**Kick-off: unmanned helicopter for a cine camera**

An aerial-filming company wants small unmanned helicopters for shots that a crewed one cannot fly: between buildings, under trees, close to actors. Its own crews will fly and repair them. We are to build ten a year.

**Camera (given).** 35 mm cine camera, 3 kg with lens. Body 110 wide, 130 long, 110 mm high; 70 mm lens barrel on the body's centre line, reaching 140 mm ahead of it. Focus ring with 95 teeth, module 0.8, turned through 80°. Supply 12 V, 24 W.

**Shots**
- A pilot flies; a second operator aims the camera by radio.
- Tilt from straight up to 110° down, roll 80° each way, both at 50°/s or more. Pan without limit.
- Rotor and engine vibration must not show on film.
- Film is changed with the camera still in the aircraft.

**Flight**
- At least 12 minutes in the hover with the camera aboard.
- Take-off mass at most 17 kg, fuel and camera included.
- Rotor circle at most 2.1 m.
- The engine or motor must run with the rotor at rest. If it stops in flight, the rotor must go on turning so that the pilot can land.
- If the pilot's radio link fails, power must shut off.
- Dry weather, tarmac or mown grass.

**On location**
- It travels ready to fly but for its rotor blades, which may be folded, in a space of 2.0 x 0.4 x 0.65 m.
- Blades, landing gear and tail are changed with hand tools.
- The crews carry chargers and spares for nickel-cadmium packs only; no other batteries go on set.

**Making.** We have a general prototype and small-batch works: machining, sheet metal, welding, woodwork, plastics forming, printing and painting. Regular suppliers cover castings, mouldings, gears, springs, electronics and model-aircraft equipment.

The designer's answer:

**What 17 kg asks of the rotor**

I size the lift at the limit. 17 kg is 167 N. A 1.84 m rotor sweeps 2.66 m², so the air goes down at √(167 / (2 × 1.225 × 2.66)) = 5.1 m/s. That is 0.84 kW in theory and about 0.97 kW with losses. At 1,450 rpm the tips run at 140 m/s, and dragging two 58 mm blades round costs roughly another 0.5 kW. So I need about 1.5 kW to hover, plus something for the tail and for climbing.

Batteries first. 1.5 kW for 12 minutes is 300 Wh. A 12 V, 2.4 Ah nickel-cadmium pack weighs 0.6 kg, or 48 Wh/kg, so the cells alone weigh 6.3 kg. A full 0.6 l tank weighs 0.57 kg, and a 15 cc glow engine with its pipe about 0.8 kg. Electric drive would break the mass limit. I take the 2 kW engine, and use nickel-cadmium only for radio and camera.

**Where the camera goes**

Under the belly, the camera would look up into the fuselage and need tall legs. I put it at the nose, in a ball centred 232 mm ahead of the mast. There it sees down, ahead and up, though upward shots look through the rotor. The engine sits behind the mast, and the tail balances the rest.

The ball is 304 mm across. Taken as square, the camera's farthest corner lies √(55² + 55² + 102²) = 128 mm from the centre, inside a foam skin of 140 mm radius. An open frame would be lighter, but would leave the camera in the wind and dust.

The head rolls about the fore-and-aft axis and tilts about the cross axis. Pan comes from yawing the aircraft, which has no end stop and saves a third drive.

**Aiming it**

Both drives use the same 90 rpm, 0.25 N m gear motor. On roll, 24 teeth drive a 210-tooth plate: 62°/s and 2.2 N m before losses. On tilt, 40 teeth drive a toothed strip of 308-tooth pitch round the ball: 70°/s and 1.9 N m. The loaded ball weighs about 4.5 kg. If the camera is bedded 10 mm off the axis, that costs 0.44 N m; bringing the ball up to speed in 0.1 s costs about 0.4 N m more (0.03 kg m² × 12 rad/s²). Driving at the rim gives this ratio without a gearbox in the yoke's arms. A five-turn potentiometer on each wheel reports the angle.

The lens servo turns the focus ring through 50 teeth onto 95: ±85° becomes ±45°.

The head hangs on four rubber mounts, bolted through with washers that cannot pass the bulkhead's holes, so torn rubber does not drop the camera. Softness is a compromise. Across the mounts, 4 × 30 N/mm under about 5.8 kg gives 23 Hz, and the rotor turns at 24 Hz. Yaw and nod I estimate at 7 and 10 Hz. The 23 Hz figure worries me. It also leaves out that the head hangs about 150 mm ahead of its mounts, so merely softer rubber could bring it back onto 24 Hz. The mounts must be laid out anew to keep the head clear of the rotor's 24 and 48 Hz, and its clearances worked out with them.

**Nine to one, and a free rotor**

13,000 rpm must become 1,450. In one stage, a 16-tooth pinion of module 1.25 would need a wheel 180 mm across, wider than the body. Two stages do it: 20 to 40 teeth, then 16 to 72. The main wheel still pokes through windows in the side plates, which stand 72 mm apart.

Steel pinions run on acetal wheels, which need no oil bath. At 10 N m on the mast, the main wheel's teeth carry 10 / 0.045 = 222 N, or 222 / (20 × 1.25 × 0.43) = 21 MPa, and 26 at the 12.4 N m peak. That warm acetal stands this for long isn't shown: its fatigue must be worked out with the engine's pulses and proved in a bench run, and the wheel made wider if it falls short. I cut the acetal with more backlash, since it grows as it warms.

A centrifugal clutch takes hold at about 4,200 rpm; at idle its shoes clear the lining by 0.17 mm. A roller clutch in the main gear, rated at 17 N m against a peak of 12.4, lets the rotor overrun a dead engine.

**The tail**

The peak torque over a 1,131 mm arm asks 12.4 / 1.131 = 11 N of the tail rotor. A belt would have to twist from the upright layshaft to the cross shaft and keep its tension over a metre. I use an aluminium tube, 7.94 mm across, between two pairs of steel mitre gears. Two carriers divide it into spans of about 330 mm, which whirl near 11,000 rpm; it runs at 6,500. Unsupported it would whirl near 1,200. The layshaft stands 18 mm right of the mast, so the boom does too. The boom is a 20 x 1 tube, held by two clamps and braced 804 mm behind the mast.

**Blades and controls**

Each blade is ash, about 0.17 kg centred 0.53 m out, with 0.07 kg of brass in its nose at 0.69 m. At 152 rad/s these pull 3.2 kN; with the root, 3.4 kN. Two aluminium plates, 122 mm long, and five 4 mm pins carry this to a 6 mm shoulder bolt, on which the blade also folds. If the pins took it all, the wood would bear 3,400 / (5 × 4 × 8) = 21 MPa. Dry ash crushes near 50. Three pins would load it to 35, too thin a margin for a blade that could kill if thrown. A laminated blade would be stronger and steadier in damp air, but needs a mould; ash is routed from the plank.

Three servos lift and tilt the swashplate. A flybar with two paddles slows the rotor's response to something a pilot can fly by eye. A governor holds rotor speed, and a gyro steadies the tail.

**Making ten a year**

Nothing here repays hard tooling. Plates are laser-cut, blocks and levers milled, shafts ground and gears hobbed. Dowels set the gear centres; where two share a block, the second sits in a slot so that they do not fight. The ball, yoke, cheeks and rear fairing are sintered PA12, mostly 2 to 4 mm thick. Besides simple drilling jigs, only the top cover's forming plug and two foam moulds are tooled.

**Wires and packs**

Five flight servos stall at 10 A together. Even that, for 12 minutes, takes 2.0 Ah of the 6 V pack's 2.4. A separate 12 V pack feeds camera, head drives and video. The tilt lead twists inside the hollow roll spindle. The camera cable hangs in a loop to the ball's left cap.

**Putting it together**

Bearing blocks go onto the right side plate, then layshaft, upper block, main gear and mast; the left plate closes the frame. The engine drops in with its clutch. Head mount, floor, legs, tank and electronics follow, then the fairing and panels, boom and tail, cover and rotor head, and last the ball and blades. In the field, each blade hangs on one bolt. The landing gear comes off whole after eight screws, since its skids are glued to the legs. The same screws hold the floor, and an aerial tied to the right skid must come off first. The tail gearbox leaves the boom after two pinch screws and a key screw, once the guard and the servo's lead are off.

**Against the brief**

The model that follows still lacks the new mounts, the layshaft roller clutch and a larger 5 V converter; all three hold up its release.

- Mass 17 kg: met on an estimate of 14.5 kg; to be weighed.
- Rotor 2.1 m: met, 1.84 m.
- Travelling space: met, about 1.73 x 0.36 x 0.58 m, with the flybar at full teeter and the folded blades near flat pitch.
- Tilt: met, 95° up and 125° down. In upward shots a blade crosses the picture 48 times a second, and a flybar paddle as often; the company must say whether it can use them. Roll: met, 90° each way. Speeds: met on the motors' rating, 70 and 62°/s. Pan: without limit by yaw, but on the pilot's stick.
- Second operator: met for tilt, roll and focus, through a receiver of his own; pan he must ask of the pilot. Will the company accept that?
- Focus 80°: met, 89°.
- Hover 12 minutes: to be tested. The tank allows 50 ml a minute.
- Vibration: not met on the present mounts; the new ones are to be tested, and are my main doubt. The first ground run must watch 22 to 27 Hz, and twice that.
- Film change: to be tried with the camera. The lid opens 60° after two screws, with the lens turned down, but the camera's lower half stays in its bed and a strap lies round it. Left loose, the lid would drop on the loader's fingers, so the crew's kit holds a stay of 2 mm spring wire, 255 mm between its bent ends. These go from inside into the two screw holes of one latch, about 259 mm from the hinge, and prop the lid at 2 × asin(255 / (2 × 259)) = 59°; its weight presses them home. Until the stay is in, a hand holds the lid.
- Running with the rotor at rest: met by the centrifugal clutch.
- Landing with a dead engine: not met yet, and to be tested. The roller clutch lets the main rotor turn on, but the tail is driven from the layshaft and runs down with it, so the pilot loses control of yaw. A shorter roller clutch, rated well above the 2.9 N m there (2,000 W / 681 rad/s), must go into the layshaft's 40-tooth wheel, and the main gear be fixed to the mast, so that the free rotor drives the tail too, at some cost in rotor speed. The clutch's metal housing, hardened sleeve and end stops have to be worked out within the wheel's 29 mm of height, between the layshaft block and the fan.
- Link failure: the receiver's failsafe closes the throttle; to be tested.
- Hand tools: met for blades, landing gear and tail.
- Batteries: met. Both packs aboard are nickel-cadmium, and so are those in the crew's kit: the starter's pack, the glow plug's cell, and the packs of both transmitters and of the operator's video screen. Camera supply: met, 2 A at 12 V.
- Landing on tarmac and mown grass: to be tested. The operator must level the lens first, since straight down its matte box hangs only 227 - 187 = 40 mm above the ground.

Other weak spots: the ash roots need a pull test, the wire legs are springy, and a stalled lens servo with the logic takes 1.8 A of a 2 A supply. Before release, the sink rate that the legs bear without a lasting bend has to be worked out, with thicker wire if it is too low, and the head board needs a larger 5 V converter.

design.py (build123d, millimetres) builds the pieces and their assembly, and ends with product, the parts list, where each made piece names the folder of its shop programs. Its other words: bodies: what moves as one, the first standing still; joins: how the copies of a body hold; joints: a tree, each at 0 in the pose drawn; stops: copies that meet at the end of a range; loops: pins that close a linkage; couples: gears, screws, belts and cables; cables: drawn only; order: each copy with the way it comes from, and how far; show: about six seconds of the product at work; slings: cloth or cord fast to two bodies; yearly: how many are made in a year; spec: the ratings, loads, sizes and flows of such a product; drives: what moves each axis; tools: tool points with their payload; balances: it walks, flies, swims or balances. Part 1 of 5:

FILE: design.py
"""Nose +y, right side +x, mast on x = y = 0, skids on z = 0."""

from collections import defaultdict
from contextlib import contextmanager
from functools import cache
from itertools import combinations
from math import acos, cos, degrees, pi, radians, sin, sqrt, tan

from build123d import *


X, Y, Z, O = Vector(1, 0, 0), Vector(0, 1, 0), Vector(0, 0, 1), Vector(0, 0, 0)
SIDES = (1, -1)
CUT = Mode.SUBTRACT
LEAD_IN = 0.3
PITCH = {2: 0.4, 2.5: 0.45, 3: 0.5, 4: 0.7, 5: 0.8, 6: 1, 8: 1.25, 10: 0.75}
CLEAR = {2: 2.4, 2.5: 2.9, 3: 3.4, 4: 4.5, 5: 5.5, 6: 6.6}
PILOT = 2.3  # for 2.9 tapping screws in nylon
BEARINGS = {"684": (4, 9, 4), "MR105": (5, 10, 4), "695": (5, 13, 4), "MR128": (8, 12, 3.5), "688": (8, 16, 5), "6900": (10, 22, 6), "6802": (15, 24, 5), "6804": (20, 32, 7), "6805": (25, 37, 7)}
SEATS = {size: round(outside - (0.01 if outside < 18 else 0.02), 2) for size, (_, outside, _) in BEARINGS.items()}  # N7
K5 = 0.005  # over size, on shafts that are pressed into their bearings
G6 = 0.01  # under size, on shafts that are pushed through their bearings by hand
PIN_HOLES = {d: round(d - 0.02, 2) for d in (2, 3, 4)}  # reamed under size for m6 dowels
CLINCH_HOLE, CLINCH_HOLE_M5, INSERT_HOLE = 4.2, 6.4, 4
FLAT, FLAT_L = 0.4, 5  # on a shaft under each set screw

# Main axes
ROTOR_Z, ROTOR_R, ROTOR_AZIMUTH, BLADE_PITCH = 477, 920, -44, 4
BOOM_X, BOOM_Z, BOOM_D, BOOM_WALL = 18, 260, 20, 1
TAIL_X, TAIL_Y, TAIL_R, TAIL_AZIMUTH, TAIL_PITCH = -68, -1131, 150, 56, 8
BALL_Y, BALL_Z, BALL_R = 232, 227, 152

# Drive train: engine 2:1 to the layshaft, layshaft 4.5:1 to the mast
DRIVE_MODULE, CLUTCH_TEETH, LAY_GEAR_TEETH, LAY_PINION_TEETH, MAIN_TEETH, MITRE_TEETH = 1.25, 20, 40, 16, 72, 16
BACKLASH, WARM_BACKLASH = 0.08, 0.25  # metal wheels; acetal wheels, which grow as they warm
LAY_Y = -sqrt((DRIVE_MODULE * (LAY_PINION_TEETH + MAIN_TEETH) / 2) ** 2 - BOOM_X**2)
ENGINE_Y = LAY_Y - sqrt((DRIVE_MODULE * (CLUTCH_TEETH + LAY_GEAR_TEETH) / 2) ** 2 - BOOM_X**2)
ENGINE_Z, CARB_Z, CLUTCH_Z, FAN_Z, FAN_H, PORT_AFT, PORT_X, PORT_BOLT = 298, 258, 340, 370, 15, 28, 22, 17
DRUM_TOP, PINION_TOP, DRUM_SPACER_L = 13, FAN_Z - CLUTCH_Z - 0.5, 7.5
CLUTCH_D, CLUTCH_T, FAN_R, FAN_BACK, FAN_BLADES = 38, 7, 28, 3, 8
SHOE_R, SHOE_ARC, SHOE_NECK_R, SHOE_LEAF, SHOE_GAP = 10, 140, 16.2, 16, 2.5
LUG_X, LUG_Z, MOUNT_HOLE_Z = 26, 12.5, 20  # 15 cc beam mount, M4 on 52 x 25
MAST_D, MAST_Z, MAST_TOP, MAST_BOLTS = 10, 170, 470, (176, 462)
MAST_SLIDE_D, MAST_SLIDE, COLLAR_SCREW = 9.96, (392, 454), 4.5  # the waist on which swashplate and washout slide
LAY_D, LAY_Z, LAY_TOP, LAY_PINS, LAY_GEAR_W, LAY_HUB_D = 8, 171, 369, (176, 347), 15, 24
MAIN_GEAR_Z, MAIN_GEAR_W, GEAR_HUB_D, GEAR_BOLT_R, MAGNET_R, MAGNET_SEAT = 182, 20, 27, 18, 36, 5.92
FREEWHEEL_D, FREEWHEEL_ENDS = 14, (1, 27)  # HFL1426, 14 x 20 x 26, from the main gear's underside
LAY_TURN = 180 - 180 / MITRE_TEETH  # where the layshaft's flat points
MITRE_TOE, MITRE_SCREW, MITRE_BACK = 5.5, 12.5, 17  # from the cone's apex

# Frame
FRAME_X, PLATE_T, FLOOR_Z, FRONT_Y, BLOCK_T = 36, 2, 166, 49, 10
LOWER_BLOCK_Z, LAY_BLOCK_Z, UPPER_BLOCK_Z = 212, 330, 370
LOWER_BLOCK_HOLES, BLOCK_HOLES, STUB_HOLES = (8, -15, -38), (5, -5), (6, 18)
LOWER_BLOCK_DOWELS, STUB_DOWEL_UP, DOWEL_IN = (-3.5, -26.5), 6, 5
DOWEL_SLOT, UPRIGHT_DOWEL_SLOT = (4, 3, 1.1), (3, 4, 1.1)  # length, height, corner
MITRE_CASE_HALF, MITRE_CASE_BOLTS, MITRE_LID_BOLTS = 12.5, [(7.5, 15), (-3, 15)], [(7.5, 15), (-12, -25)]  # y, z from the gears' apex
STUB_SEAT_L, STUB_SPACER_L, STUB_LIP, GUIDE_Y, GUIDE_BUSH_D, GUIDE_WAIST = 24, 16, 1.5, -31, 5, 4
MEMBERS = [(-174, 171), (39, 171), (39, 285)]  # y, z of the cross members
MEMBER_W, BULKHEAD_BOLT_X = 20, 10
LEG_BOLTS = [(x, y) for x in (-21, 21) for y in (-6.5, 6.5)]
BOOM_CLAMPS, BOOM_CLAMP_T, BOOM_CLAMP_HOLES, TRAY_BOLTS = (-186, -234), 12, (-17, -9), [(-22, -12), (-4, -12)]
SLIT, CLAMP_SLIT_UP, KEY_HOLE = 1, 3, 9
SHROUD_BOLTS = [(-140, 338), (-165, 338)]
FRAME_OUTLINE = [(FRONT_Y, FLOOR_Z, 2), (FRONT_Y, 335, 6), (14, 382, 4), (-14, 382, 4), (-26, 348, 6), (-176, 348, 10), (-246, 326, 8), (-246, 215, 8), (-184, FLOOR_Z, 2)]
FRAME_WINDOWS = [(0, MAIN_GEAR_Z + MAIN_GEAR_W / 2, 66, MAIN_GEAR_W + 5, 3), (0, MAST_BOLTS[0] + 3, 9, 15, 4), (-214, 226, 26, 16, 6), (-22, 247, 30, 30, 8)]  # y, z, length, height, corner
EXHAUST_WINDOW = (ENGINE_Y - PORT_AFT, ENGINE_Z, 32, 48, 13)

# Standard servo: window 40.9 x 20.5, holes on 49.5 x 10
SERVO_L, SERVO_W, SERVO_MID, SERVO_EAR, HORN_R, HORN_TOP = 40.4, 20, -10.1, 2.5, 16, 16.6
SERVO_HOLES = [(SERVO_MID + x, y) for x in (-24.75, 24.75) for y in (-5, 5)]
SERVO_SCREWS = [(SERVO_MID + x, y) for x in (-25, 25) for y in (-5, 5)]
SERVO_EAR_HOLE, GROMMET_D, GROMMET_LIP, EYELET_D, EYELET_FLANGE = 4.4, 7, 1, 3.2, 0.5  # the servo's own grommets and eyelets, for M2.5
SERVO_SEAT = EYELET_FLANGE + GROMMET_LIP + SERVO_EAR  # from the plate to the ears' outer face
EYELET_L = SERVO_SEAT + GROMMET_LIP
DISC_BOLTS = [(-7, 0), (7, 0)]  # round servo horn: M3 on a 14 circle
SERVO_BAYS = {"side": (-31, 312, 90), "front": (15, 312, 90), "throttle": (-150, CARB_Z, 180)}  # y, z, turn in the plate

# Swivel ball links, M2
LINK_BALL_D, LINK_SEAT, LINK_TOP, LINK_L, ROD_GAP, ROD_THREAD, TWIN_L, RADIUS_LINK_L, LINK_SLEEVE_L = 5, 4, 3, 15, 7, 12, 23, 21, 15
TAIL_LINK_L, TAIL_SLEEVE_L = 20, 2 * LINK_SEAT

# Rotor head: x along the blades, y along the flybar
SWASH_Z, SWASH_OUT_R, SWASH_IN_R, SWASH_IN_UP = 405, 31, 20, 9
SWASH_ARMS = {"front": 90, "left": 210, "right": 330}
WASHOUT_Z = SWASH_Z + SWASH_IN_UP + RADIUS_LINK_L
WASHOUT_Y, WASHOUT_LONG, GUIDE_PIN_X = 11, 33, 7.5
LEVER_T, LEVER_PLAY, BUSH_L = 5, 0.05, 6
HUB_X, HUB_W, HUB_NECK, FLYBAR_UP, DAMPER_SEAT, TEETER = 20, 20, -23, 25, 11.5, 12
SPINDLE_D, SPINDLE_X, GRIP_D, GRIP_X, GRIP_END, GRIP_FLAT, THRUST_X = 8, 58, 25, 30, 96, 11.5, 47
ARM_BOLTS, MIXER_Y, MIXER_ARM, MIXER_BALL_Y = (38, 44), 19, 13, 28
SEESAW_D, SEESAW_Y, SEESAW_FLAT, FLYBAR_D, FLYBAR_ARM, FLYBAR_ARM_Y = 15, 50, 7, 4, 24, 8
PADDLE_Y, PADDLE_SPAN, PADDLE_CHORD, PADDLE_THREAD = 212, 90, 60, 16
BLADE_BOLT_X, CHORD, BLADE_T, BLADE_NOSE, CUFF_L, CUFF_T = 85, 58, 8, 16, 113, 14
BLADE_BOLT_D, BLADE_BOLT_L, FORK_PLAY, FORK_LEAD_IN = 6, 25, 0.2, 0.5  # ISO 7379 shoulder; the nut draws the fork shut on the root
ROOT_PINS, ROOT_PLATE_T = (22, 42, 62, 82, 102), 3
NOSE_WEIGHT, NOSE_WEIGHT_AT = (6, 4, 360), (425, 7, -1.1)  # let into the underside

# Tail
BOOM_FRONT, BOOM_SOCKET, GEARBOX_FRONT = -184, 32, 52
TAIL_SHAFT_D, COLLARS, COLLAR_T, COLLAR_X, GUARD_OFFSET = 5, (-804, -1070), 12, 16, 18.5
DRIVE_TUBE_D, DRIVE_TUBE_BORE, DRIVE_PIN_IN = 7.94, 6.14, 8  # 5/16 x 0.035 in
CARRIERS, CARRIER_L, CARRIER_RINGS = (-420, -748), 14, (3, 8)
COUPLER_L, COUPLER_SCREW, COUPLER_FLOOR, END_FLOAT = 26, 7, 12, 1.5
GEARBOX_HALF, GEARBOX_NOSE, GEARBOX_LID_T, TAIL_SPACER_L, BOOM_KEY_Y, INPUT_BEARING_Y = 14, 42, 6, 19.5, 42, 30
SOCKET_HALF, PINCH_AT, PINCH_HALF, INPUT_SEAT_Y, INPUT_SPACER_L = 11.5, (48, 14.5), 5, 18, 4
GEARBOX_BOLTS = [(y, z) for y in (-14, 21) for z in (-10.5, 10.5)]
TAIL_HUB_X, TAIL_GRIP_D, TAIL_BALL_X, TAIL_BOLT_X, TAIL_ROOT_T, TAIL_CHORD = 26.5, 14, 15.5, 40, 5, 28
TAIL_GRIP_X, TAIL_THRUST_X = 9, 18
TAIL_SERVO_X, PITCH_RING_HALF, PITCH_RING_T, PITCH_RING_UP, SPIDER_BORE = 55, 12, 6, 9, 7.96
FORK_PIVOT, FORK_BALL, FORK_T, FORK_PRONGS, FORK_SLOT, POST_HALF = 26, -7, 7, (12.2, 16.2), (5, 3.05), 5  # pitch fork
GUARD_D, GUARD_WALL, STINGER_D = 5, 1, 1.5
GUARD_PATH = [(COLLARS[0] + 6, BOOM_Z - GUARD_OFFSET, 0), (-826, BOOM_Z - GUARD_OFFSET, 20), (-1075, 48, 200), (-1385, 140, 62), (-1150, 310, 70), (-1096, BOOM_Z + GUARD_OFFSET, 20), (COLLARS[1] + 6, BOOM_Z + GUARD_OFFSET, 0)]  # y, z, bend radius
STINGER_PATH, STINGER_BOSS = [(-351, 223, 0), (-640, 85, 900), (-925, 14, 5), (-931, 2, 0)], (4, 28)
BRACE_D, BRACE_AT, BRACE_SPACER, EYE_SEAT, EYE_NECK = 8, (-131, 322), 11, 4.5, 16
GUSSET_BOLT, BRACE_MEMBER, GUSSET_T, GUSSET_FOOT = (-145, BRACE_AT[1]), (-205, BRACE_AT[1]), 8, 5
BOOM_TIES, TIE_EYE = (-765, -884, -904), 2.6

# Body
BODY_X, PANEL_T, SEAM_Y, STERN_Y, STERN_X, SHELL_T = 79, 1, -184, -430, 45, 2
COVER_Y, COVER_Z, COVER_SLOPE, COVER_T = 52, 347, 3.2, 1.3
COVER_CROWN = [(22, -24, 57), (43, -92, 63), (41, -480, 15)]  # half width, from the front edge, over the seam
COVER_BOLTS = [(29, -102), (-29, -102), (0, -463)]
MAST_HOLE = [(15, -9, 8), (37, -50, 10), (37, -91, 10)]
ARCH = [(33, -222, 6), (33, -106, 32)]
BELLY = [(-368, 203), (STERN_Y, 290)]
TANK_WINDOW = [(-288, 200, 5), (-364, 213, 5), (-378, 272, 10), (-322, 272, 16)]
CHEEK_H, CHEEK_FRONT = 22, 59
CHEEK_BASE = [(CHEEK_FRONT, 166), (CHEEK_FRONT, 332), (24, 330), (-66, 275), (-66, 260), (36, 166)]
CHEEK_TOP = [(CHEEK_FRONT, 172), (CHEEK_FRONT, 324), (26, 322), (-58, 272), (-58, 263), (40, 172)]
CHEEK_BOLTS, PANEL_BOLT, FAIRING_BOLTS = [(33, 313), (27, 210), (-46, 268)], (-170, 215), [(-225, 323), (-192, 225)]
FAIRING_POST_L = 30
SWITCHES, SWITCH_TAGS = [(-85, 300), (-110, 300)], (0, -9.5)  # right panel
TANK_X, TANK_Y, TANK_Z, TANK = -22, -307, 210, (56, 114, 104)
TANK_NIPPLES = {"feed": (4, 72), "pressure": (-4, 72), "filler": (0, 66)}  # x, z on the tank
PACK_Y, PACK_L, CELL_D, STRAP_Z, STRAP_W = -101, 114.2, 23, 200, 20
PAD_T, BATTERIES, GYRO_AT, VIDEO_AT, RECEIVER_AT, LEAD_HOLE = 2, [(PACK_Y, STRAP_Z), (PACK_Y, 211)], (21, 248), (-208, 288), (24, 258), (-20, 258)
RECEIVER, SOCKET_PITCH = (50, 34, 16), 3.4
BOARD, BOARD_AT, BOARD_HOLES = (50, 70), (21, 260), [(x, y) for x in (-21, 21) for y in (-31, 12)]
BOARD_PLUGS = {"supply": (14, 29), "receiver": (20, -6), "roll motor": (-15, 28), "roll sensor": (-2, 28), "tilt": (11.5, -22), "camera": (-11, -22), "video": (1.25, -30)}

# Landing gear
LEG_D, SKID_D, SKID_Z, SKID_X, SKID_Y, SKID_TOE, SKID_L = 6, 16, 10, 135, 78, 6, 312
LEG_SHOULDERS, SLEEVES, SLEEVE_L, FOOT_UP = (74, 60), (280, 14), 22, 12.5

# Exhaust
HEADER_D, HEADER_X, HEADER_BEND, HEADER_RUN, PIPE_D, PIPE_L, STUB_D, HANGER_AT = 22, -144, 44, 100, 45, 575, 10, 545
HANGER_T, PIPE_NIPPLE_AT, PIPE_NIPPLE_TURN = 7.5, 126, 30

# Camera head
BULKHEAD_T, ISOLATOR_T, HEAD_PLATE_T, ROLL_GEAR_Y, ROLL_GEAR_T = 3, 10, 4, 70, 5
HEAD_PLATE_Y = FRONT_Y + BULKHEAD_T + ISOLATOR_T
MOUNTS, MOUNT_D, MOUNT_HOLE, MOUNT_BORE = [(s * x, z) for x, z in ((60, -47), (22, 76)) for s in SIDES], 18, 12, 7  # x, z from the roll axis
MOUNT_L = BULKHEAD_T + 2 * ISOLATOR_T
ROLL_STOP, TILT_STOPS, STOP_LUG_R, STOP_LUG_ARC = 92, (-126, 96), (62, 74), 10  # just outside the ranges
ROLL_TEETH, ROLL_PINION_TEETH, ROLL_MOTOR_ANGLE = 210, 24, 28
HOUSING_BOLT_R, SPINDLE_BOLT_R, YOKE_BOLT_R = 24, 17, 92
TILT_TEETH, TILT_PINION_TEETH, TILT_ANGLES = 308, 40, (118.5, 133)  # motor and potentiometer, up from the lens axis
BELT_W, BELT_BACK_R, BELT_GAP, TILT_BRACKET_X = 6, 151.3, 20.5, -10.5
TILT_BRACKET_BOLTS, TILT_LUG, TILT_LUG_TOP = [(-150, 121), (-150, 145)], 14, 151
BARREL_X, CAP_X, CAP_D, EAR_R, EAR_T, STUB_BOLT_R, TILT_BEARING_X = 122, 123.5, 174, 30, 6, 17, 132
YOKE_BACK = ROLL_GEAR_Y + ROLL_GEAR_T - BALL_Y
YOKE_CORNERS = [(112, YOKE_BACK, 52), (50, YOKE_BACK, 112), (56, -140, 114), (157, -50, 42), (157, -2, 36)]
CAP_BOLTS = [(y, z) for y in (-14, -27) for z in (-27, 27)]
LENS_OPENING = [(80, 16), (48, 52)]
HINGE_Y, KNUCKLE_D, HINGE_X, LID_OPENS, LATCH_ANGLE = -151, 9, (8, 16, 36), 60, 42  # x: stop, knuckles, end
HATCH, VENT, HATCH_TURN = (-73, -57, 33, 54), (-39, -33, 7, 52), -20  # x, y, width, length under the ball
YOKE_GAP, HEAD_GYRO_AT, STUB_FLANGE_T = 3, (-72, -52), 4.5
LIP_X, LIP_Y = 63, -131.5  # the land on the yoke's lower lip
LINER_R, FOAM_R, LINER_X, FOAM_RIB, CRADLE_GAP, CRADLE_W, CRADLE_T, STRAP_WAY = 149.9, 140, 114, 25, 60, 130, 20, 52
FOAM_DRAFT = 3  # on every wall where the mould's halves shut on each other
CAMERA, CAMERA_Y, LENS_D, LENS_FRONT = (110, 130, 110), -37, 70, 168
RING_TEETH, LENS_GEAR_TEETH, LENS_MODULE, RING_Y, MATTE_Y = 95, 50, 0.8, 129, 146
LENS_EAR, LENS_GEAR_T, MATTE_JAW = 3, 3, 5.5
LENS_SERVO_X = -(RING_TEETH + LENS_GEAR_TEETH) * LENS_MODULE / 2
MOTOR_L, MOTOR_SHAFT_D, MOTOR_BOLT_R = 53.7, 4, 8.5  # 22 mm gear motor: boss 12, M2.5 on a 17 circle
POT_L, POT_SHAFT_D, POT_BUSH_D, POT_BUSH_L = 19, 6, 10, 8  # 22 mm potentiometer: bush M10 x 0.75


# ---------------------------------------------------------------- features


def polar(r, angle):
    return r * cos(radians(angle)), r * sin(radians(angle))


def circle_of(r, count, start=0):
    return [polar(r, start + 360 * k / count) for k in range(count)]


def axial(at, along, across=None):
    """A place whose z points along, and whose x points as nearly across as it can."""
    along = Vector(along).normalized()
    across = Vector(across) if across is not None else (X if abs(along.X) < 0.9 else Y)
    return Plane(Vector(at), across - along * across.dot(along), along).location


def point(place, *local):
    return (place * Pos(*local)).position


def heading(place, local=Z):
    return point(place, *local) - place.position


def boss(at, along, d, length, mode=Mode.ADD):
    with Locations(axial(at, along)):
        Cylinder(d / 2, length, align=(Align.CENTER, Align.CENTER, Align.MIN), mode=mode)


def hole(at, along, d, depth):
    boss(at, along, d, depth, CUT)


def cross_hole(at, along, d, length):
    hole(Vector(at) - Vector(along) * length / 2, along, d, length)


def tapped(at, along, d, depth):
    """A blind thread, with its core hole two pitches deeper."""
    hole(at, along, d, depth)
    hole(at, along, d - PITCH[d], depth + 2 * PITCH[d])


def seat(at, along, d, depth):
    """A bore with a lead-in."""
    hole(at, along, d, depth)
    with Locations(axial(at, along)):
        Cone(d / 2 + LEAD_IN, d / 2, LEAD_IN, align=(Align.CENTER, Align.CENTER, Align.MIN), mode=CUT)


def block(xs, ys, zs, mode=Mode.ADD):
    with Locations((sum(xs) / 2, sum(ys) / 2, sum(zs) / 2)):
        Box(*(abs(b - a) for a, b in (xs, ys, zs)), mode=mode)


def blend(before, corner, after, radius):
    """Start, middle and end of the arc that rounds a corner; the corner itself if it is sharp."""
    if not radius:
        return [corner]
    way_in, way_out = (corner - before).normalized(), (after - corner).normalized()
    half = radians(way_in.get_angle(way_out)) / 2
    return [corner - way_in * radius * tan(half), corner + (way_out - way_in).normalized() * radius * (1 / cos(half) - 1), corner + way_out * radius * tan(half)]


def rounded_path(corners, radii, closed):
    blends = [blend(corners[k - 1], corner, corners[(k + 1) % len(corners)], radii[k]) for k, corner in enumerate(corners)]
    edges = []
    for k in range(1 - closed, len(corners)):
        assert (blends[k][0] - blends[k - 1][-1]).dot(corners[k] - corners[k - 1]) > 0, f"no room for the radii at {corners[k]}"
        edges.append(Edge.make_line(blends[k - 1][-1], blends[k][0]))
        if radii[k]:
            edges.append(Edge.make_three_point_arc(*blends[k]))
    return Wire(edges)


def outline(corners, plane=Plane.XY):
    """A sketch through corners (u, v) or (u, v, radius)."""
    with BuildSketch(plane) as sketch:
        with BuildLine():
            add(rounded_path([Vector(c[:2]) for c in corners], [c[2] if len(c) == 3 else 0 for c in corners], closed=True))
        make_face()
    return sketch.sketch


def slab(corners, low, high, plane=Plane.XY, mode=Mode.ADD):
    extrude(outline(corners, plane.offset(low)), high - low, dir=plane.z_dir, mode=mode)


def rectangle(u, v, length, height, corner=0):
    return [(u + a * length / 2, v + b * height / 2, corner) for a, b in ((1, 1), (-1, 1), (-1, -1), (1, -1))]


def sector(radii, start, arc):
    return [polar(r, start) for r in radii] + [polar(r, start + arc) for r in reversed(radii)]


def mirrored(half):
    """A whole outline from its right half."""
    return [*half, *((-c[0], *c[1:]) for c in reversed(half))]


def turned(profile, mode=Mode.ADD):
    """Revolves corners (diameter, z) about z; a third number chamfers that corner."""
    points, corners = [Vector(c[0] / 2, c[1]) for c in profile], []
    for k, (here, c) in enumerate(zip(points, profile)):
        near = (points[k - 1], points[(k + 1) % len(points)])
        corners += [here + (p - here).normalized() * c[2] for p in near] if len(c) == 3 else [here]
    revolve(outline([(p.X, p.Y) for p in corners], Plane.XZ), Axis.Z, mode=mode)


def shaft(d, low, high, bore=0):
    turned([(bore, low), (d, low, LEAD_IN), (d, high, LEAD_IN), (bore, high)])


def flats(d, spots):
    """Flats (z, way) on a shaft along z."""
    for z, way in spots:
        with Locations(axial(Z * z + way * (d / 2 - FLAT), way, Z)):
            Box(FLAT_L, d, 1, align=(Align.CENTER, Align.CENTER, Align.MIN), mode=CUT)


def flank(teeth, module, backlash):
    """Radius and half angle of an involute tooth at its foot, its middle and its tip."""
    pitch_r, pressure = teeth * module / 2, radians(20)
    base_r = pitch_r * cos(pressure)
    foot, tip = max(base_r, pitch_r - 1.25 * module), pitch_r + module
    involute = lambda a: tan(a) - a
    half = lambda r: (pi * module / 2 - backlash) / (2 * pitch_r) + involute(pressure) - involute(acos(base_r / r))
    return [(r, half(r) * 180 / pi) for r in (foot, (foot + tip) / 2, tip)]


def toothed(teeth, low, high, module=1, backlash=BACKLASH):
    """A spur gear with a tooth on +x."""
    side, root_r, step = flank(teeth, module, backlash), (teeth / 2 - 1.25) * module, 360 / teeth
    foot_r, foot = side[0]
    arc = lambda *spots: Edge.make_three_point_arc(*(polar(r, a) for r, a in spots))
    edges = []
    for mid in (k * step for k in range(teeth)):
        edges += [arc(*((r, mid + s * a) for r, a in side)) for s in SIDES]
        edges.append(arc(*((side[2][0], mid + s * side[2][1]) for s in (-1, 0, 1))))
        edges.append(arc((root_r, mid + foot), (root_r, mid + step / 2), (root_r, mid + step - foot)))
        if foot_r > root_r:
            edges += [Edge.make_line(polar(root_r, mid + s * foot), polar(foot_r, mid + s * foot)) for s in SIDES]
    extrude(Pos(0, 0, low) * Face(Wire(edges)), high - low, dir=Z)


def aerofoil(chord, thickness, nose, low, high):
    """A symmetric four-digit section along x, its nose at y = nose, its trailing edge 1 thick."""
    height = lambda s: 5 * thickness * (0.2969 * sqrt(s) - 0.126 * s - 0.3516 * s**2 + 0.2843 * s**3 - 0.1036 * s**4) + 0.5 * s**3
    upper = [(nose - chord * s, height(s)) for s in ((1 - cos(pi * k / 12)) / 2 for k in range(13))]
    with BuildSketch(Plane.YZ.offset(low)) as section:
        with BuildLine():
            skin = Spline(*reversed(upper), *((y, -z) for y, z in upper[1:]))
            Line(skin @ 1, skin @ 0)
        make_face()
    extrude(section.sketch, high - low, dir=X)


def faceted(corners, inset=0, radius=0):
    """The convex body over corners, its faces moved in by inset and its edges rounded."""
    corners, planes = [Vector(c) for c in corners], []
    for a, b, c in combinations(corners, 3):
        normal = (b - a).cross(c - a)
        for out in (normal.normalized() * s for s in SIDES if normal.length > 1e-6):
            if all((p - a).dot(out) < 1e-6 for p in corners) and all((out - n).length > 1e-5 for _, n in planes):
                planes.append((a, out))
    body = Solid.make_box(2000, 2000, 2000, Plane((-1000, -1000, -1000)))
    for on, out in planes:
        body = body.split(Plane(on - out * (inset + radius), z_dir=out), Keep.BOTTOM)
    return body.offset_3d(None, radius, kind=Kind.ARC) if radius else body


def bent(path, d, wall=0):
    """Rod or tube along corners (point, bend radius)."""
    corners, radii = zip(*path)
    with BuildSketch(Plane(corners[0], z_dir=corners[1] - corners[0])) as section:
        Circle(d / 2)
        if wall:
            Circle(d / 2 - wall, mode=CUT)
    sweep(section.sketch, rounded_path(corners, radii, closed=False))


def make_tube(d, bore, length):
    with BuildPart() as tube:
        boss(O, Z, d, length)
        hole(O, Z, bore, length)
    return tube.part


def servo_bay(place, depth, screw=CLINCH_HOLE):
    """The window and the four screw holes of a standard servo."""
    slab(rectangle(SERVO_MID, 0, SERVO_L + 0.5, SERVO_W + 0.5, 1), 0, depth, Plane(place), CUT)
    for at in SERVO_SCREWS:
        hole(point(place, *at), heading(place), screw, depth)


# ---------------------------------------------------------------- body

COVER = Pos(0, COVER_Y, COVER_Z) * Rot(COVER_SLOPE, 0, 0)
DECK_UP = X.cross(Vector(COVER_CROWN[1]) - Vector(COVER_CROWN[2])).normalized()


def seam_z(y):
    return COVER_Z + (y - COVER_Y) * tan(radians(COVER_SLOPE))


def fairing_x(y):
    return BODY_X + (STERN_X - BODY_X) * (y - SEAM_Y) / (STERN_Y - SEAM_Y)


def on_deck(x, y):
    """A point on the long top facet of the cover, in the cover's coordinates."""
    _, ridge_y, ridge_z = COVER_CROWN[1]
    return Vector(x, y, ridge_z - (y - ridge_y) * DECK_UP.Y / DECK_UP.Z)


def cover_post(at, length, origin=O):
    """A post under one of the cover's screws."""
    top, down = point(COVER, *(on_deck(*at) - DECK_UP * COVER_T)) - origin, -heading(COVER, DECK_UP)
    boss(top, down, 8, length)
    hole(top, down, PILOT, 10)


@cache
def cover_body(inset):
    """The cover's faceted form, run on below the seam."""
    along = lambda y: (y - COVER_Y) / cos(radians(COVER_SLOPE))
    rim = [(BODY_X, 0, 0), (BODY_X, along(SEAM_Y), 0), (STERN_X, along(STERN_Y), 0)]
    skirt = [(x + 1, y + grow, -12) for (x, y, _), grow in zip(rim, (1, 0, -1))]
    return faceted([(s * x, y, z) for x, y, z in rim + skirt + COVER_CROWN for s in SIDES], inset, 5 - inset)


def make_top_cover():
    with BuildPart() as cover:
        add(cover_body(0))
        add(cover_body(COVER_T), mode=CUT)
        split(bisect_by=Plane.XY)
        slab(mirrored(MAST_HOLE), 0, 80, mode=CUT)
        slab(mirrored(ARCH), 0, 80, mode=CUT)  # cooling air and starter
        for at in COVER_BOLTS:
            cross_hole(on_deck(*at), DECK_UP, CLEAR[3], 6)
    return cover.part


def make_side_panel(side):
    """Flat: x is the aircraft's y, y its z."""
    with BuildPart() as panel:
        front = FRONT_Y + BULKHEAD_T
        slab([(front, FLOOR_Z - PLATE_T, 2), (front, seam_z(front) - 0.5, 1), (SEAM_Y + 0.5, seam_z(SEAM_Y) - 0.5, 1), (SEAM_Y + 0.5, FLOOR_Z - PLATE_T, 2)], 0, PANEL_T)
        for at in [*CHEEK_BOLTS, PANEL_BOLT, BRACE_AT, GUSSET_BOLT]:
            hole(at, Z, CLEAR[3], PANEL_T)
        hole(LEAD_HOLE, Z, 30, PANEL_T)  # leads to the receiver in the cheek
        if side < 0:
            slab(rectangle(*EXHAUST_WINDOW), 0, PANEL_T, mode=CUT)
        else:
            for at in SWITCHES:
                hole(at, Z, 12.2, PANEL_T)
    return panel.part


def make_cheek(side):
    """The triangular blister over a receiver; z = 0 lies on the side panel."""
    corners = [(*c, 0) for c in CHEEK_BASE] + [(*c, -8) for c in CHEEK_BASE] + [(*c, CHEEK_H) for c in CHEEK_TOP]
    with BuildPart() as cheek:
        add(faceted(corners, 0, 3))
        add(faceted(corners, SHELL_T), mode=CUT)
        split(bisect_by=Plane.XY)
        for at in CHEEK_BOLTS:
            boss(at, Z, 8, CHEEK_H - 1)
            hole(at, Z, CLEAR[3], CHEEK_H)
        if side < 0:
            mirror(about=Plane.XY, mode=Mode.REPLACE)
    return cheek.part


def stinger_path():
    return [(Vector(BOOM_X, y, z), radius) for y, z, radius in STINGER_PATH]


def fairing_seat(side, y, z):
    """Where a screw's head lies on the fairing."""
    return Vector(side * round(fairing_x(y) + 0.7, 1), y, z)


def make_rear_fairing():
    ahead = SEAM_Y + 10
    profile = [(ahead, FLOOR_Z - 4), *BELLY, (STERN_Y, 360), (ahead, 360)]
    corners = [(s * fairing_x(y), y, z) for y, z in profile for s in SIDES]
    (root, _), (bend, _), *_ = stinger_path()
    with BuildPart() as fairing:
        add(faceted(corners, 0, 6))
        add(faceted(corners, SHELL_T, 6 - SHELL_T), mode=CUT)
        split(bisect_by=Plane.XZ.offset(-SEAM_Y))
        split(bisect_by=Plane(COVER).offset(-0.5), keep=Keep.BOTTOM)
        for s in SIDES:
            for at in (fairing_seat(s, *at) for at in FAIRING_BOLTS):
                depth = abs(at.X) - FRAME_X - PLATE_T - FAIRING_POST_L
                boss(at, -X * s, 8, depth)
                hole(at, -X * s, CLEAR[3], depth)
        slab(TANK_WINDOW, -BODY_X, -40, Plane.YZ, CUT)
        hole((BOOM_X, STERN_Y, BOOM_Z), Y, BOOM_D + 10, 50)
        block((-6, 6), (STERN_Y + 1, STERN_Y + 27), (311, 318))
        cover_post(COVER_BOLTS[2], 22)
        boss(root + (bend - root).normalized() * STINGER_BOSS[0], bend - root, 9, STINGER_BOSS[1])
        hole(root, bend - root, STINGER_D + 0.2, 40)
    return fairing.part


# ---------------------------------------------------------------- landing gear


def skid_place(side):
    """z runs aft along the skid from the tube's front end, x points up."""
    return axial((side * SKID_X, SKID_Y, SKID_Z), (side * sin(radians(SKID_TOE)), -cos(radians(SKID_TOE)), 0), Z)


def leg_path(k):
    """Corners of the rear (0) or front (1) leg; its feet lie along the skids."""
    y, toward = MEMBERS[k][0], (1, -1)[k]
    ankle, toe = (SKID_Y - y) / cos(radians(SKID_TOE)), SLEEVES[k] + toward * SLEEVE_L / 2
    half = lambda s: [(point(skid_place(s), FOOT_UP, 0, toe), 0), (point(skid_place(s), FOOT_UP, 0, ankle), 12), (Vector(s * LEG_SHOULDERS[k], y, FLOOR_Z - PLATE_T - LEG_D / 2), 12)]
    return half(-1) + half(1)[::-1]


def make_leg(k):
    with BuildPart() as leg:
        bent(leg_path(k), LEG_D)
    return leg.part


def make_skid():
    return make_tube(SKID_D, SKID_D - 2, SKID_L)


def make_skid_sleeve():
    with BuildPart() as sleeve:
        with BuildSketch():
            Circle(SKID_Z)
            with Locations((FOOT_UP / 2, 0)):
                SlotCenterToCenter(FOOT_UP, LEG_D + 5)
        extrude(amount=SLEEVE_L / 2, both=True)
        seat((0, 0, -SLEEVE_L / 2), Z, SKID_D + 0.2, SLEEVE_L)
        cross_hole((FOOT_UP, 0, 0), Z, LEG_D + 0.2, SLEEVE_L)
    return sleeve.part


def make_skid_plug(rise):
    """A round-nosed plug; the front one turns up by rise degrees."""
    nose = Vector(sin(radians(rise)), 0, -cos(radians(rise)))
    with BuildPart() as plug:
        bent([(O, 0), (-Z * 6, 12), (-Z * 6 + nose * 18, 0)] if rise else [(O, 0), (-Z * 16, 0)], SKID_D)
        fillet(plug.faces().filter_by(GeomType.PLANE).sort_by(Axis.Z)[0].edges(), 5)
        turned([(0, 0), (SKID_D - 2.2, 0), (SKID_D - 2.2, 14, 1), (0, 14)])
    return plug.part


def make_leg_clamp():
    """The groove is 0.2 shallower than the wire, so the screws squeeze it against the floor."""
    with BuildPart() as clamp:
        slab(rectangle(0, 0, 106, MEMBER_W, 4), -9, -0.2)
        block((-53, 53), (-LEG_D / 2 - 0.05, LEG_D / 2 + 0.05), (-LEG_D, 0), CUT)
        for at in LEG_BOLTS:
            hole(at, -Z, CLEAR[3], 9)
    return clamp.part


# ---------------------------------------------------------------- boom, braces, guards and exhaust

BOOM_L = BOOM_FRONT - TAIL_Y - BOOM_SOCKET


def brace_ends(side):
    return Vector(side * (BODY_X + BRACE_SPACER + EYE_SEAT), *BRACE_AT), Vector(BOOM_X + side * (COLLAR_X + EYE_SEAT), COLLARS[0], BOOM_Z)


def brace_length(side):
    front, rear = brace_ends(side)
    return round((rear - front).length - 2 * EYE_NECK - 0.5)


PIPE_WAY = (brace_ends(-1)[1] - brace_ends(-1)[0]).normalized()  # the pipe runs parallel to the left brace
PORT = Vector(-PORT_X, ENGINE_Y - PORT_AFT, ENGINE_Z)
HEADER_CORNER = Vector(HEADER_X, PORT.Y, PORT.Z)
HEADER_PATH = [(O, 0), (HEADER_CORNER - PORT, HEADER_BEND), (HEADER_CORNER - PORT + PIPE_WAY * HEADER_RUN, 0)]
PIPE_START = HEADER_CORNER + PIPE_WAY * (HEADER_RUN + 2)
HANGER_REACH = (brace_ends(-1)[0] - PIPE_START) - PIPE_WAY * (brace_ends(-1)[0] - PIPE_START).dot(PIPE_WAY)


def make_boom():
    with BuildPart() as boom:
        add(make_tube(BOOM_D, BOOM_D - 2 * BOOM_WALL, BOOM_L))
        hole((0, 0, BOOM_KEY_Y - BOOM_SOCKET), -X, 3.1, BOOM_D)  # keys the gearbox
    return boom.part


def make_brace(side):
    return make_tube(BRACE_D, BRACE_D - 2, brace_length(side))


def make_brace_gusset():
    """Leads a brace's pull into the side plate; x outward from the plate, y as on the aircraft"""
    reach, front, rear = BODY_X - PANEL_T - FRAME_X - PLATE_T, BRACE_AT[0] + 5, BRACE_MEMBER[0] - MEMBER_W / 2
    with BuildPart() as gusset:
        slab([(0, front, 1), (0, rear, 1), (GUSSET_FOOT, rear, 1), (GUSSET_FOOT, rear + MEMBER_W + 2, 6), (reach, GUSSET_BOLT[0] - 5, 2), (reach, front, 1)], -GUSSET_T / 2, GUSSET_T / 2)
        cross_hole((12, GUSSET_BOLT[0] - 15), Z, 16, GUSSET_T)
        tapped((reach, BRACE_AT[0]), -X, 3, 10)
        hole((0, GUSSET_BOLT[0]), X, CLEAR[3], reach)
        for y in BLOCK_HOLES:
            hole((0, BRACE_MEMBER[0] + y), X, CLEAR[3], GUSSET_FOOT)
    return gusset.part


def make_boom_collar():
    """Slit clamp with threads for the braces and a seat for one end of the guard."""
    half = COLLAR_T / 2
    with BuildPart() as collar:
        slab(mirrored([(6.5, -24, 4), (6.5, -14, 3.5), (COLLAR_X, -6, 3), (COLLAR_X, 6, 3), (6.5, 13, 3.5), (6.5, 21, 2)]), -half, half)
        seat((0, 0, half), -Z, BOOM_D, COLLAR_T)
        block((-SLIT / 2, SLIT / 2), (0, 21), (-half, half), CUT)
        hole((0, 17, 0), X, CLEAR[3], 7)
        hole((0, 17, 0), -X, 3, 7)
        cross_hole(O, X, 3, 2 * COLLAR_X)
        cross_hole((0, -GUARD_OFFSET, 0), Z, GUARD_D + 0.1, COLLAR_T)
        hole((0, -GUARD_OFFSET, 0), X, 3, 7)
    return collar.part


def guard_path():
    return [(Vector(BOOM_X, y, z), radius) for y, z, radius in GUARD_PATH]


def make_tail_guard():
    with BuildPart() as guard:
        bent(guard_path(), GUARD_D, GUARD_WALL)
    return guard.part


def make_stinger():
    """The camera receiver's whip aerial."""
    with BuildPart() as stinger:
        bent(stinger_path(), STINGER_D)
    return stinger.part


def make_header():
    with BuildPart() as header:
        bent(HEADER_PATH, HEADER_D, 1)
    return header.part


def make_header_flange():
    with BuildPart() as flange:
        slab(rectangle(0, 0, 30, 45, 13), 0, 3)
        hole(O, Z, HEADER_D + 0.1, 3)
        for s in SIDES:
            hole((0, s * PORT_BOLT), Z, CLEAR[3], 3)
    return flange.part


def make_tuned_pipe():
    skin = [(HEADER_D / 2, 0, 0), (HEADER_D / 2, 40, 0), (PIPE_D / 2, 225, 300), (PIPE_D / 2, 485, 70), (STUB_D / 2, 535, 0), (STUB_D / 2, PIPE_L, 0)]
    with BuildPart() as pipe:
        revolve(outline(skin + [(r - 0.8, z, blend) for r, z, blend in reversed(skin)], Plane.XZ), Axis.Z)
        out = polar(1, PIPE_NIPPLE_TURN)
        boss((*polar(15.5, PIPE_NIPPLE_TURN), PIPE_NIPPLE_AT), out, 4, 8.5)  # pressure for the tank
        hole(Z * PIPE_NIPPLE_AT, out, 1.5, 24)
    return pipe.part


def make_pipe_hanger():
    """One of two like jaws that grip the pipe's outlet and the left brace."""
    span = HANGER_REACH.length
    with BuildPart() as jaw:
        slab([(-10, 0.3), (span + 9, 0.3), (span + 9, HANGER_T, 5), (-10, HANGER_T, 5)], -6, 6)
        cross_hole(O, Z, STUB_D, 12)
        cross_hole((span, 0, 0), Z, BRACE_D, 12)
        for x in (11, span - 10):
            hole((x, 0, 0), Y, CLEAR[3], HANGER_T)
    return jaw.part


# ---------------------------------------------------------------- blades


def blade_plan(grow=0):
    """Corners of the blade seen from above, about its bolt."""
    tip, nose, tail = ROTOR_R - BLADE_BOLT_X, BLADE_NOSE + 0.5 + grow, BLADE_NOSE - CHORD - 0.2 - grow
    return [(-14 - grow, nose, 12 + grow), (-14 - grow, -14 - grow, 12 + grow), (16, -14 - grow, 12), (62, tail, 0), (tip, tail, 2), (tip - 6, -8, 30), (tip - 34, nose, 0)]


def root_plan(grow=0):
    return rectangle(49, 0, 122 + 2 * grow, 18 + 2 * grow, 8 + grow)


WEIGHT_GROOVE = rectangle(NOSE_WEIGHT_AT[0] + NOSE_WEIGHT[2] / 2, NOSE_WEIGHT_AT[1], NOSE_WEIGHT[2] + 4, NOSE_WEIGHT[0] + 0.2, 2.2)
WEIGHT_FLOOR = NOSE_WEIGHT_AT[2] + NOSE_WEIGHT[1] / 2


def make_main_blade():
    with BuildPart() as blade:
        aerofoil(CHORD, BLADE_T, BLADE_NOSE, -20, ROTOR_R)
        slab(blade_plan(), -BLADE_T, BLADE_T, mode=Mode.INTERSECT)
        slab(WEIGHT_GROOVE, -BLADE_T, WEIGHT_FLOOR, mode=CUT)
        cross_hole(O, Z, 8, CUFF_T)
        for x in ROOT_PINS:
            cross_hole(X * x, Z, 3.9, CUFF_T)  # the pins are driven tight through the wood
    return blade.part


def make_nose_weight():
    """Balances the outer blade near its pitch axis, against flutter."""
    with BuildPart() as weight:
        Box(*NOSE_WEIGHT, align=(Align.CENTER, Align.CENTER, Align.MIN))
    return weight.part


def make_root_plate():
    """One on each face of the root takes the blade's pull of 3.4 kN from the wood to the bolt"""
    with BuildPart() as plate:
        slab(root_plan(), 0, ROOT_PLATE_T)
        hole(O, Z, 8, ROOT_PLATE_T)
        for x in ROOT_PINS:
            hole(X * x, Z, PIN_HOLES[4], ROOT_PLATE_T)
    return plate.part


def make_blade_cuff():
    with BuildPart() as socket:
        aerofoil(CHORD + 0.3, BLADE_T + 0.3, BLADE_NOSE + 0.15, -20, CUFF_L + 1)
        slab(blade_plan(0.15), -BLADE_T, BLADE_T, mode=Mode.INTERSECT)
    with BuildPart() as cuff:
        nose, tail = BLADE_NOSE + 1.5, BLADE_NOSE - CHORD - 1.5
        slab([(nose, CUFF_T / 2, 6), (-14, CUFF_T / 2, 20), (tail, 2, 1), (tail, -2, 1), (-14, -CUFF_T / 2, 20), (nose, -CUFF_T / 2, 6)], -20, CUFF_L, Plane.YZ)
        slab(blade_plan(1.5), -CUFF_T, CUFF_T, mode=Mode.INTERSECT)
        add(socket.part, mode=CUT)
        slab(root_plan(0.15), -CUFF_T, CUFF_T, mode=CUT)
    return cuff.part


def make_blade_bush():
    with BuildPart() as bush:
        shaft(7.95, -CUFF_T / 2 + 0.1, CUFF_T / 2 - 0.1, BLADE_BOLT_D + 0.1)
    return bush.part


PADDLE_PLAN = rectangle(PADDLE_SPAN / 2, -PADDLE_CHORD / 4, PADDLE_SPAN, PADDLE_CHORD + 0.1, 7)


def make_paddle():
    with BuildPart() as paddle:
        aerofoil(PADDLE_CHORD, 8, PADDLE_CHORD / 4, 0, PADDLE_SPAN)
        slab(PADDLE_PLAN, -5, 5, mode=Mode.INTERSECT)
        tapped(O, X, FLYBAR_D, PADDLE_THREAD + 2)
    return paddle.part


def make_tail_blade():
    span = TAIL_R - TAIL_BOLT_X
    with BuildPart() as blade:
        aerofoil(TAIL_CHORD, 4, 8, 11, span)
        slab([(11, 9), (11, -8), (18, -21), (span, -17, 3), (span, 9, 4)], -3, 3, mode=Mode.INTERSECT)
        slab([(-7, 6.5, 6), (-7, -6.5, 6), (16, -6.5, 3), (16, 6.5, 3)], -TAIL_ROOT_T / 2, TAIL_ROOT_T / 2)
        cross_hole(O, Z, 3.05, TAIL_ROOT_T)
    return blade.part


# ---------------------------------------------------------------- camera ball and yoke, about the ball's centre


def zone(radius, low, high, mode=Mode.ADD):
    """The slice of a ball between two planes across x."""
    rim = lambda x: (x, sqrt(radius**2 - x**2))
    with BuildSketch(Plane.XY) as half:
        with BuildLine():
            ThreePointArc(rim(low), rim((low + high) / 2), rim(high))
            Polyline(*dict.fromkeys([rim(high), (high, 0), (low, 0), rim(low)]))
        make_face()
    revolve(half.sketch, Axis.X, mode=mode)


def cap_bolt_way(side, y, z):
    return Vector(side * sqrt(BALL_R**2 - y**2 - z**2), y, z).normalized()


def latch_way(side):
    return Vector(side * sin(radians(LATCH_ANGLE)), cos(radians(LATCH_ANGLE)), -0.055).normalized()


def lens_opening(start):
    (wide, low), (narrow, high) = LENS_OPENING
    slab(mirrored([(narrow, -high, 20), (wide, -low, 20), (wide, low, 20), (narrow, high, 20)]), -BALL_R - 1, -start, Plane.XZ, CUT)


STOP_LUG_START = 180 - (sum(TILT_STOPS) + STOP_LUG_ARC) / 2  # up from the lens axis

def make_shell(side):
    """Upper (1) or lower (-1) half of the ball."""
    stop_x, first, last = HINGE_X
    knuckles = {1: [(first + 5.2, 9.6)], -1: [(first, 5), (last - 5, 5)]}
    under = lambda x, y, *_: Plane(Pos(x, y) * Rot(0, 0, HATCH_TURN))
    with BuildPart() as tabs:
        zone(BALL_R - SHELL_T - 0.1, -BARREL_X, BARREL_X)
        zone(BALL_R - SHELL_T - 7, -BARREL_X, BARREL_X, CUT)
    with BuildPart() as pad:  # takes the belt's upper end
        zone(BALL_R + 1.2, -18, 18)
        block((-20, 20), (0, BALL_R), (54, 68), Mode.INTERSECT)
    with BuildPart() as seam:
        for grow, mode in ((0.8, Mode.ADD), (-0.8, CUT)):
            slab(rectangle(0, 0, HATCH[2] + grow, HATCH[3] + grow, 2 + grow / 2), -BALL_R, -50, under(*HATCH), mode)
        zone(BALL_R - 0.6, -BARREL_X, BARREL_X, CUT)
    with BuildPart() as shell:
        zone(BALL_R, -BARREL_X, BARREL_X)
        add(pad.part)
        zone(BALL_R - SHELL_T, SHELL_T - BARREL_X, BARREL_X - SHELL_T, CUT)
        with Locations(axial((-BELT_W / 2 - 0.2, 0, 0), X)):
            add(make_tube(2 * BALL_R + 4, 2 * BELT_BACK_R, BELT_W + 0.4), mode=CUT)  # track of the belt
        block((-200, 200), (-200, 200), (0, -side * 200), CUT)
        lens_opening(100)
        if side < 0:
            add(seam.part, mode=CUT)
            slab(rectangle(0, 0, *VENT[2:], 3), -BALL_R, -100, under(*VENT), CUT)
        for s in SIDES:  # the ears of the lower half enter recesses in the upper one
            if side < 0:
                boss((s * BARREL_X, 0, 0), -X * s, 2 * EAR_R, EAR_T)
                seat((s * BARREL_X, 0, 0), -X * s, 15.2, EAR_T)
                for y, z in circle_of(STUB_BOLT_R, 3, 90):
                    hole((s * BARREL_X, y, z), -X * s, CLEAR[3], EAR_T)
                hole(latch_way(s) * (BALL_R + 1), -latch_way(s), CLEAR[3], 5)
                slab(sector(STOP_LUG_R, STOP_LUG_START, STOP_LUG_ARC), *sorted((s * (BARREL_X - EAR_T), s * (BARREL_X + EAR_T))), Plane.YZ)  # tilt stop
            else:
                hole((s * BARREL_X, 0, 0), -X * s, 2 * EAR_R + 0.4, EAR_T)
                turn = Rot(0, 0, -s * LATCH_ANGLE)
                add(tabs.part & turn * Solid.make_box(14, 20, 24, Plane((-7, 135, -14))))
                add(turn * Solid.make_box(14, 4, 9, Plane((-7, BALL_R - 5, 1))))
                hole(latch_way(s) * BALL_R, -latch_way(s), INSERT_HOLE, 12)
        for s in SIDES:  # the hinge lies on the belt's back, so that the belt only bends as the lid opens
            block((s * stop_x, s * last), (HINGE_Y - KNUCKLE_D / 2, HINGE_Y + 8), (0, side * 10))
        rise = 10 * tan(radians(LID_OPENS / 2))
        slab([(HINGE_Y, 0), (HINGE_Y - 10, rise), (HINGE_Y - 10, -rise)], -60, 60, Plane.YZ, CUT)  # these bevels stop the open lid
        for s in SIDES:
            for start, length in knuckles[side]:
                boss((s * start, HINGE_Y, 0), X * s, KNUCKLE_D, length)
            for start, length in knuckles[-side]:
                hole((s * (start - 0.2), HINGE_Y, 0), X * s, KNUCKLE_D + 0.6, length + 0.4)
            hole((s * first, HINGE_Y, 0), X * s, 3.2, 30)
    return shell.part


def make_side_cap():
    """The fixed cap on each side of the ball, with the tilt bearing's seat."""
    with BuildPart() as inside:
        boss((TILT_BEARING_X, 0, 0), X, 34, 20)
        for y, z in CAP_BOLTS:
            boss(cap_bolt_way(1, y, z) * BALL_R, -cap_bolt_way(1, y, z), 9, 11)
        with Locations(*(Rot(turn, 0, 0) * Pos(TILT_BEARING_X + 11, 0, 0) for turn in (0, 90))):
            Box(20, 150, 2)
        slab(sector((STOP_LUG_R[0], BALL_R), STOP_LUG_START + STOP_LUG_ARC + TILT_STOPS[1], STOP_LUG_ARC), CAP_X, BALL_R, Plane.YZ)  # stops the tilt: upward on the right, downward on the left
        zone(BALL_R - 1, CAP_X, BALL_R - 1, Mode.INTERSECT)
    with BuildPart() as cap:
        zone(BALL_R, CAP_X, BALL_R)
        zone(BALL_R - 2.5, CAP_X, BALL_R - 2.5, CUT)
        add(inside.part)
        boss(O, X, CAP_D, BALL_R + 1, Mode.INTERSECT)  # the rim ends in a land
        seat((TILT_BEARING_X, 0, 0), X, BEARINGS["6802"][1] + 0.3, BEARINGS["6802"][2])  # the ring is set in epoxy
        hole((TILT_BEARING_X, 0, 0), X, 22.6, 10)
        hole((TILT_BEARING_X, 0, 0), X, 10, 25)
        for y, z in CAP_BOLTS:
            hole(cap_bolt_way(1, y, z) * (BALL_R + 1), -cap_bolt_way(1, y, z), PILOT, 13)
    return cap.part


def yoke_envelope(radius):
    """A cone that runs into a ball, so that the arms' tips lie close on the caps."""
    with BuildSketch() as half:
        with BuildLine():
            tip = CenterArc((0, 0), radius, -16, 20)
            Polyline(tip @ 0, tip @ 0 - (tip % 0) * 125, (0, YOKE_BACK - 6), (0, 20), tip @ 1)
        make_face()
    revolve(half.sketch, Axis.Y)


def make_yoke():
    """A hollow faceted cup with two triangular arms."""
    corners = [(s * x, y, t * z) for x, y, z in YOKE_CORNERS for s in SIDES for t in SIDES]
    with BuildPart() as skin:  # closes each arm to a box
        zone(BALL_R + YOKE_GAP + 3, -CAP_X, CAP_X)
        block((-CAP_X, CAP_X), (-200, 0), (-30, 30), Mode.INTERSECT)
    with BuildPart() as room:
        yoke_envelope(BALL_R + 0.5)
        add(faceted(corners, 3), mode=Mode.INTERSECT)
        block((-CAP_X + 4, CAP_X - 4), (YOKE_BACK + 4, 0), (-120, 120), Mode.INTERSECT)
        for z in (-30, 30):  # ribs along the arms
            block((-CAP_X, CAP_X), (YOKE_BACK, 0), (z - 2, z + 2), CUT)
        add(skin.part, mode=CUT)
    with BuildPart() as yoke:
        yoke_envelope(BALL_R + 3.5)
        add(faceted(corners), mode=Mode.INTERSECT)
        add(room.part, mode=CUT)
        zone(BALL_R + YOKE_GAP, -CAP_X - 1, CAP_X + 1, CUT)
        zone(BALL_R, -BALL_R, BALL_R, CUT)
        cross_hole(O, X, TILT_TEETH + 7, 2 * HINGE_X[2] + 6)  # way of the belt and the hinge
        with Locations(Rot(TILT_STOPS[0], 0, 0)):  # the lower lip clears the matte box at the stop
            block((-78, 78), (0, 200), (-43, 0), CUT)
        block((-LIP_X, LIP_X), (LIP_Y, 0), (-BALL_R, -YOKE_BOLT_R), CUT)
        hole((0, YOKE_BACK, 0), Y, 130, 30)
        lug_x = TILT_BRACKET_X + HEAD_PLATE_T
        slab([(YOKE_BACK, 110), (YOKE_BACK + TILT_LUG, 111), (YOKE_BACK + TILT_LUG, TILT_LUG_TOP, 4), (YOKE_BACK, TILT_LUG_TOP, 4)], lug_x, lug_x + TILT_LUG, Plane.YZ)
        for y, z in TILT_BRACKET_BOLTS:
            hole((lug_x, y, z), X, CLEAR[4], TILT_LUG)
        for x, z in circle_of(YOKE_BOLT_R, 6):
            hole((x, YOKE_BACK, z), Y, CLEAR[4], 4)
            hole((x, YOKE_BACK + 4, z), Y, 9, 50)
        hole((-30, YOKE_BACK + 10, 0), Z, 8, 120)  # leads of the tilt drive
        for s in SIDES:
            for y, z in CAP_BOLTS:
                hole(cap_bolt_way(s, y, z) * (BALL_R - 1), cap_bolt_way(s, y, z), CLEAR[3], 6)
    return yoke.part


def make_matte_box():
    """Collar, hood and filter frame on the lens, with an ear for the lens servo; z runs along the lens, y down."""
    collar = LENS_FRONT - MATTE_Y
    with BuildPart() as box:
        boss(O, Z, LENS_D + 8, collar + 1)
        for grow, mode in ((0, Mode.ADD), (-5, CUT)):
            loft([outline(rectangle(0, 0, w + grow, h + grow, 8 + grow / 2), Plane.XY.offset(collar + z)) for w, h, z in ((84, 82, 0 if mode == Mode.ADD else 2), (102, 90, 14))], mode=mode)
        slab(rectangle(0, 0, 108, 96, 5), collar + 14, collar + 19)
        slab(rectangle(0, 0, 97, 85, 5.5), collar + 14, collar + 19, mode=CUT)
        slab([(-30, -20), (LENS_SERVO_X - 14, -20, 4), (LENS_SERVO_X - 14, 40, 4), (-40, 40), (-20, 28)], LENS_EAR, LENS_EAR + 7)
        servo_bay(axial((LENS_SERVO_X, 0, LENS_EAR), Z, -Y), 7, PILOT)
        block((LENS_D / 2, LENS_D / 2 + 14), (-MATTE_JAW, MATTE_JAW), (4, 15))
        seat(O, Z, LENS_D, collar)
        hole(O, Z, LENS_D - 6, collar + 3)
        block((30, 52), (-0.75, 0.75), (0, 18), CUT)  # clamping slit
        block((10, 52), (-40, 40), (17, 18.5), CUT)
        cross_hole((LENS_D / 2 + 9, 0, 10), Y, CLEAR[3], 2 * MATTE_JAW)
    return box.part
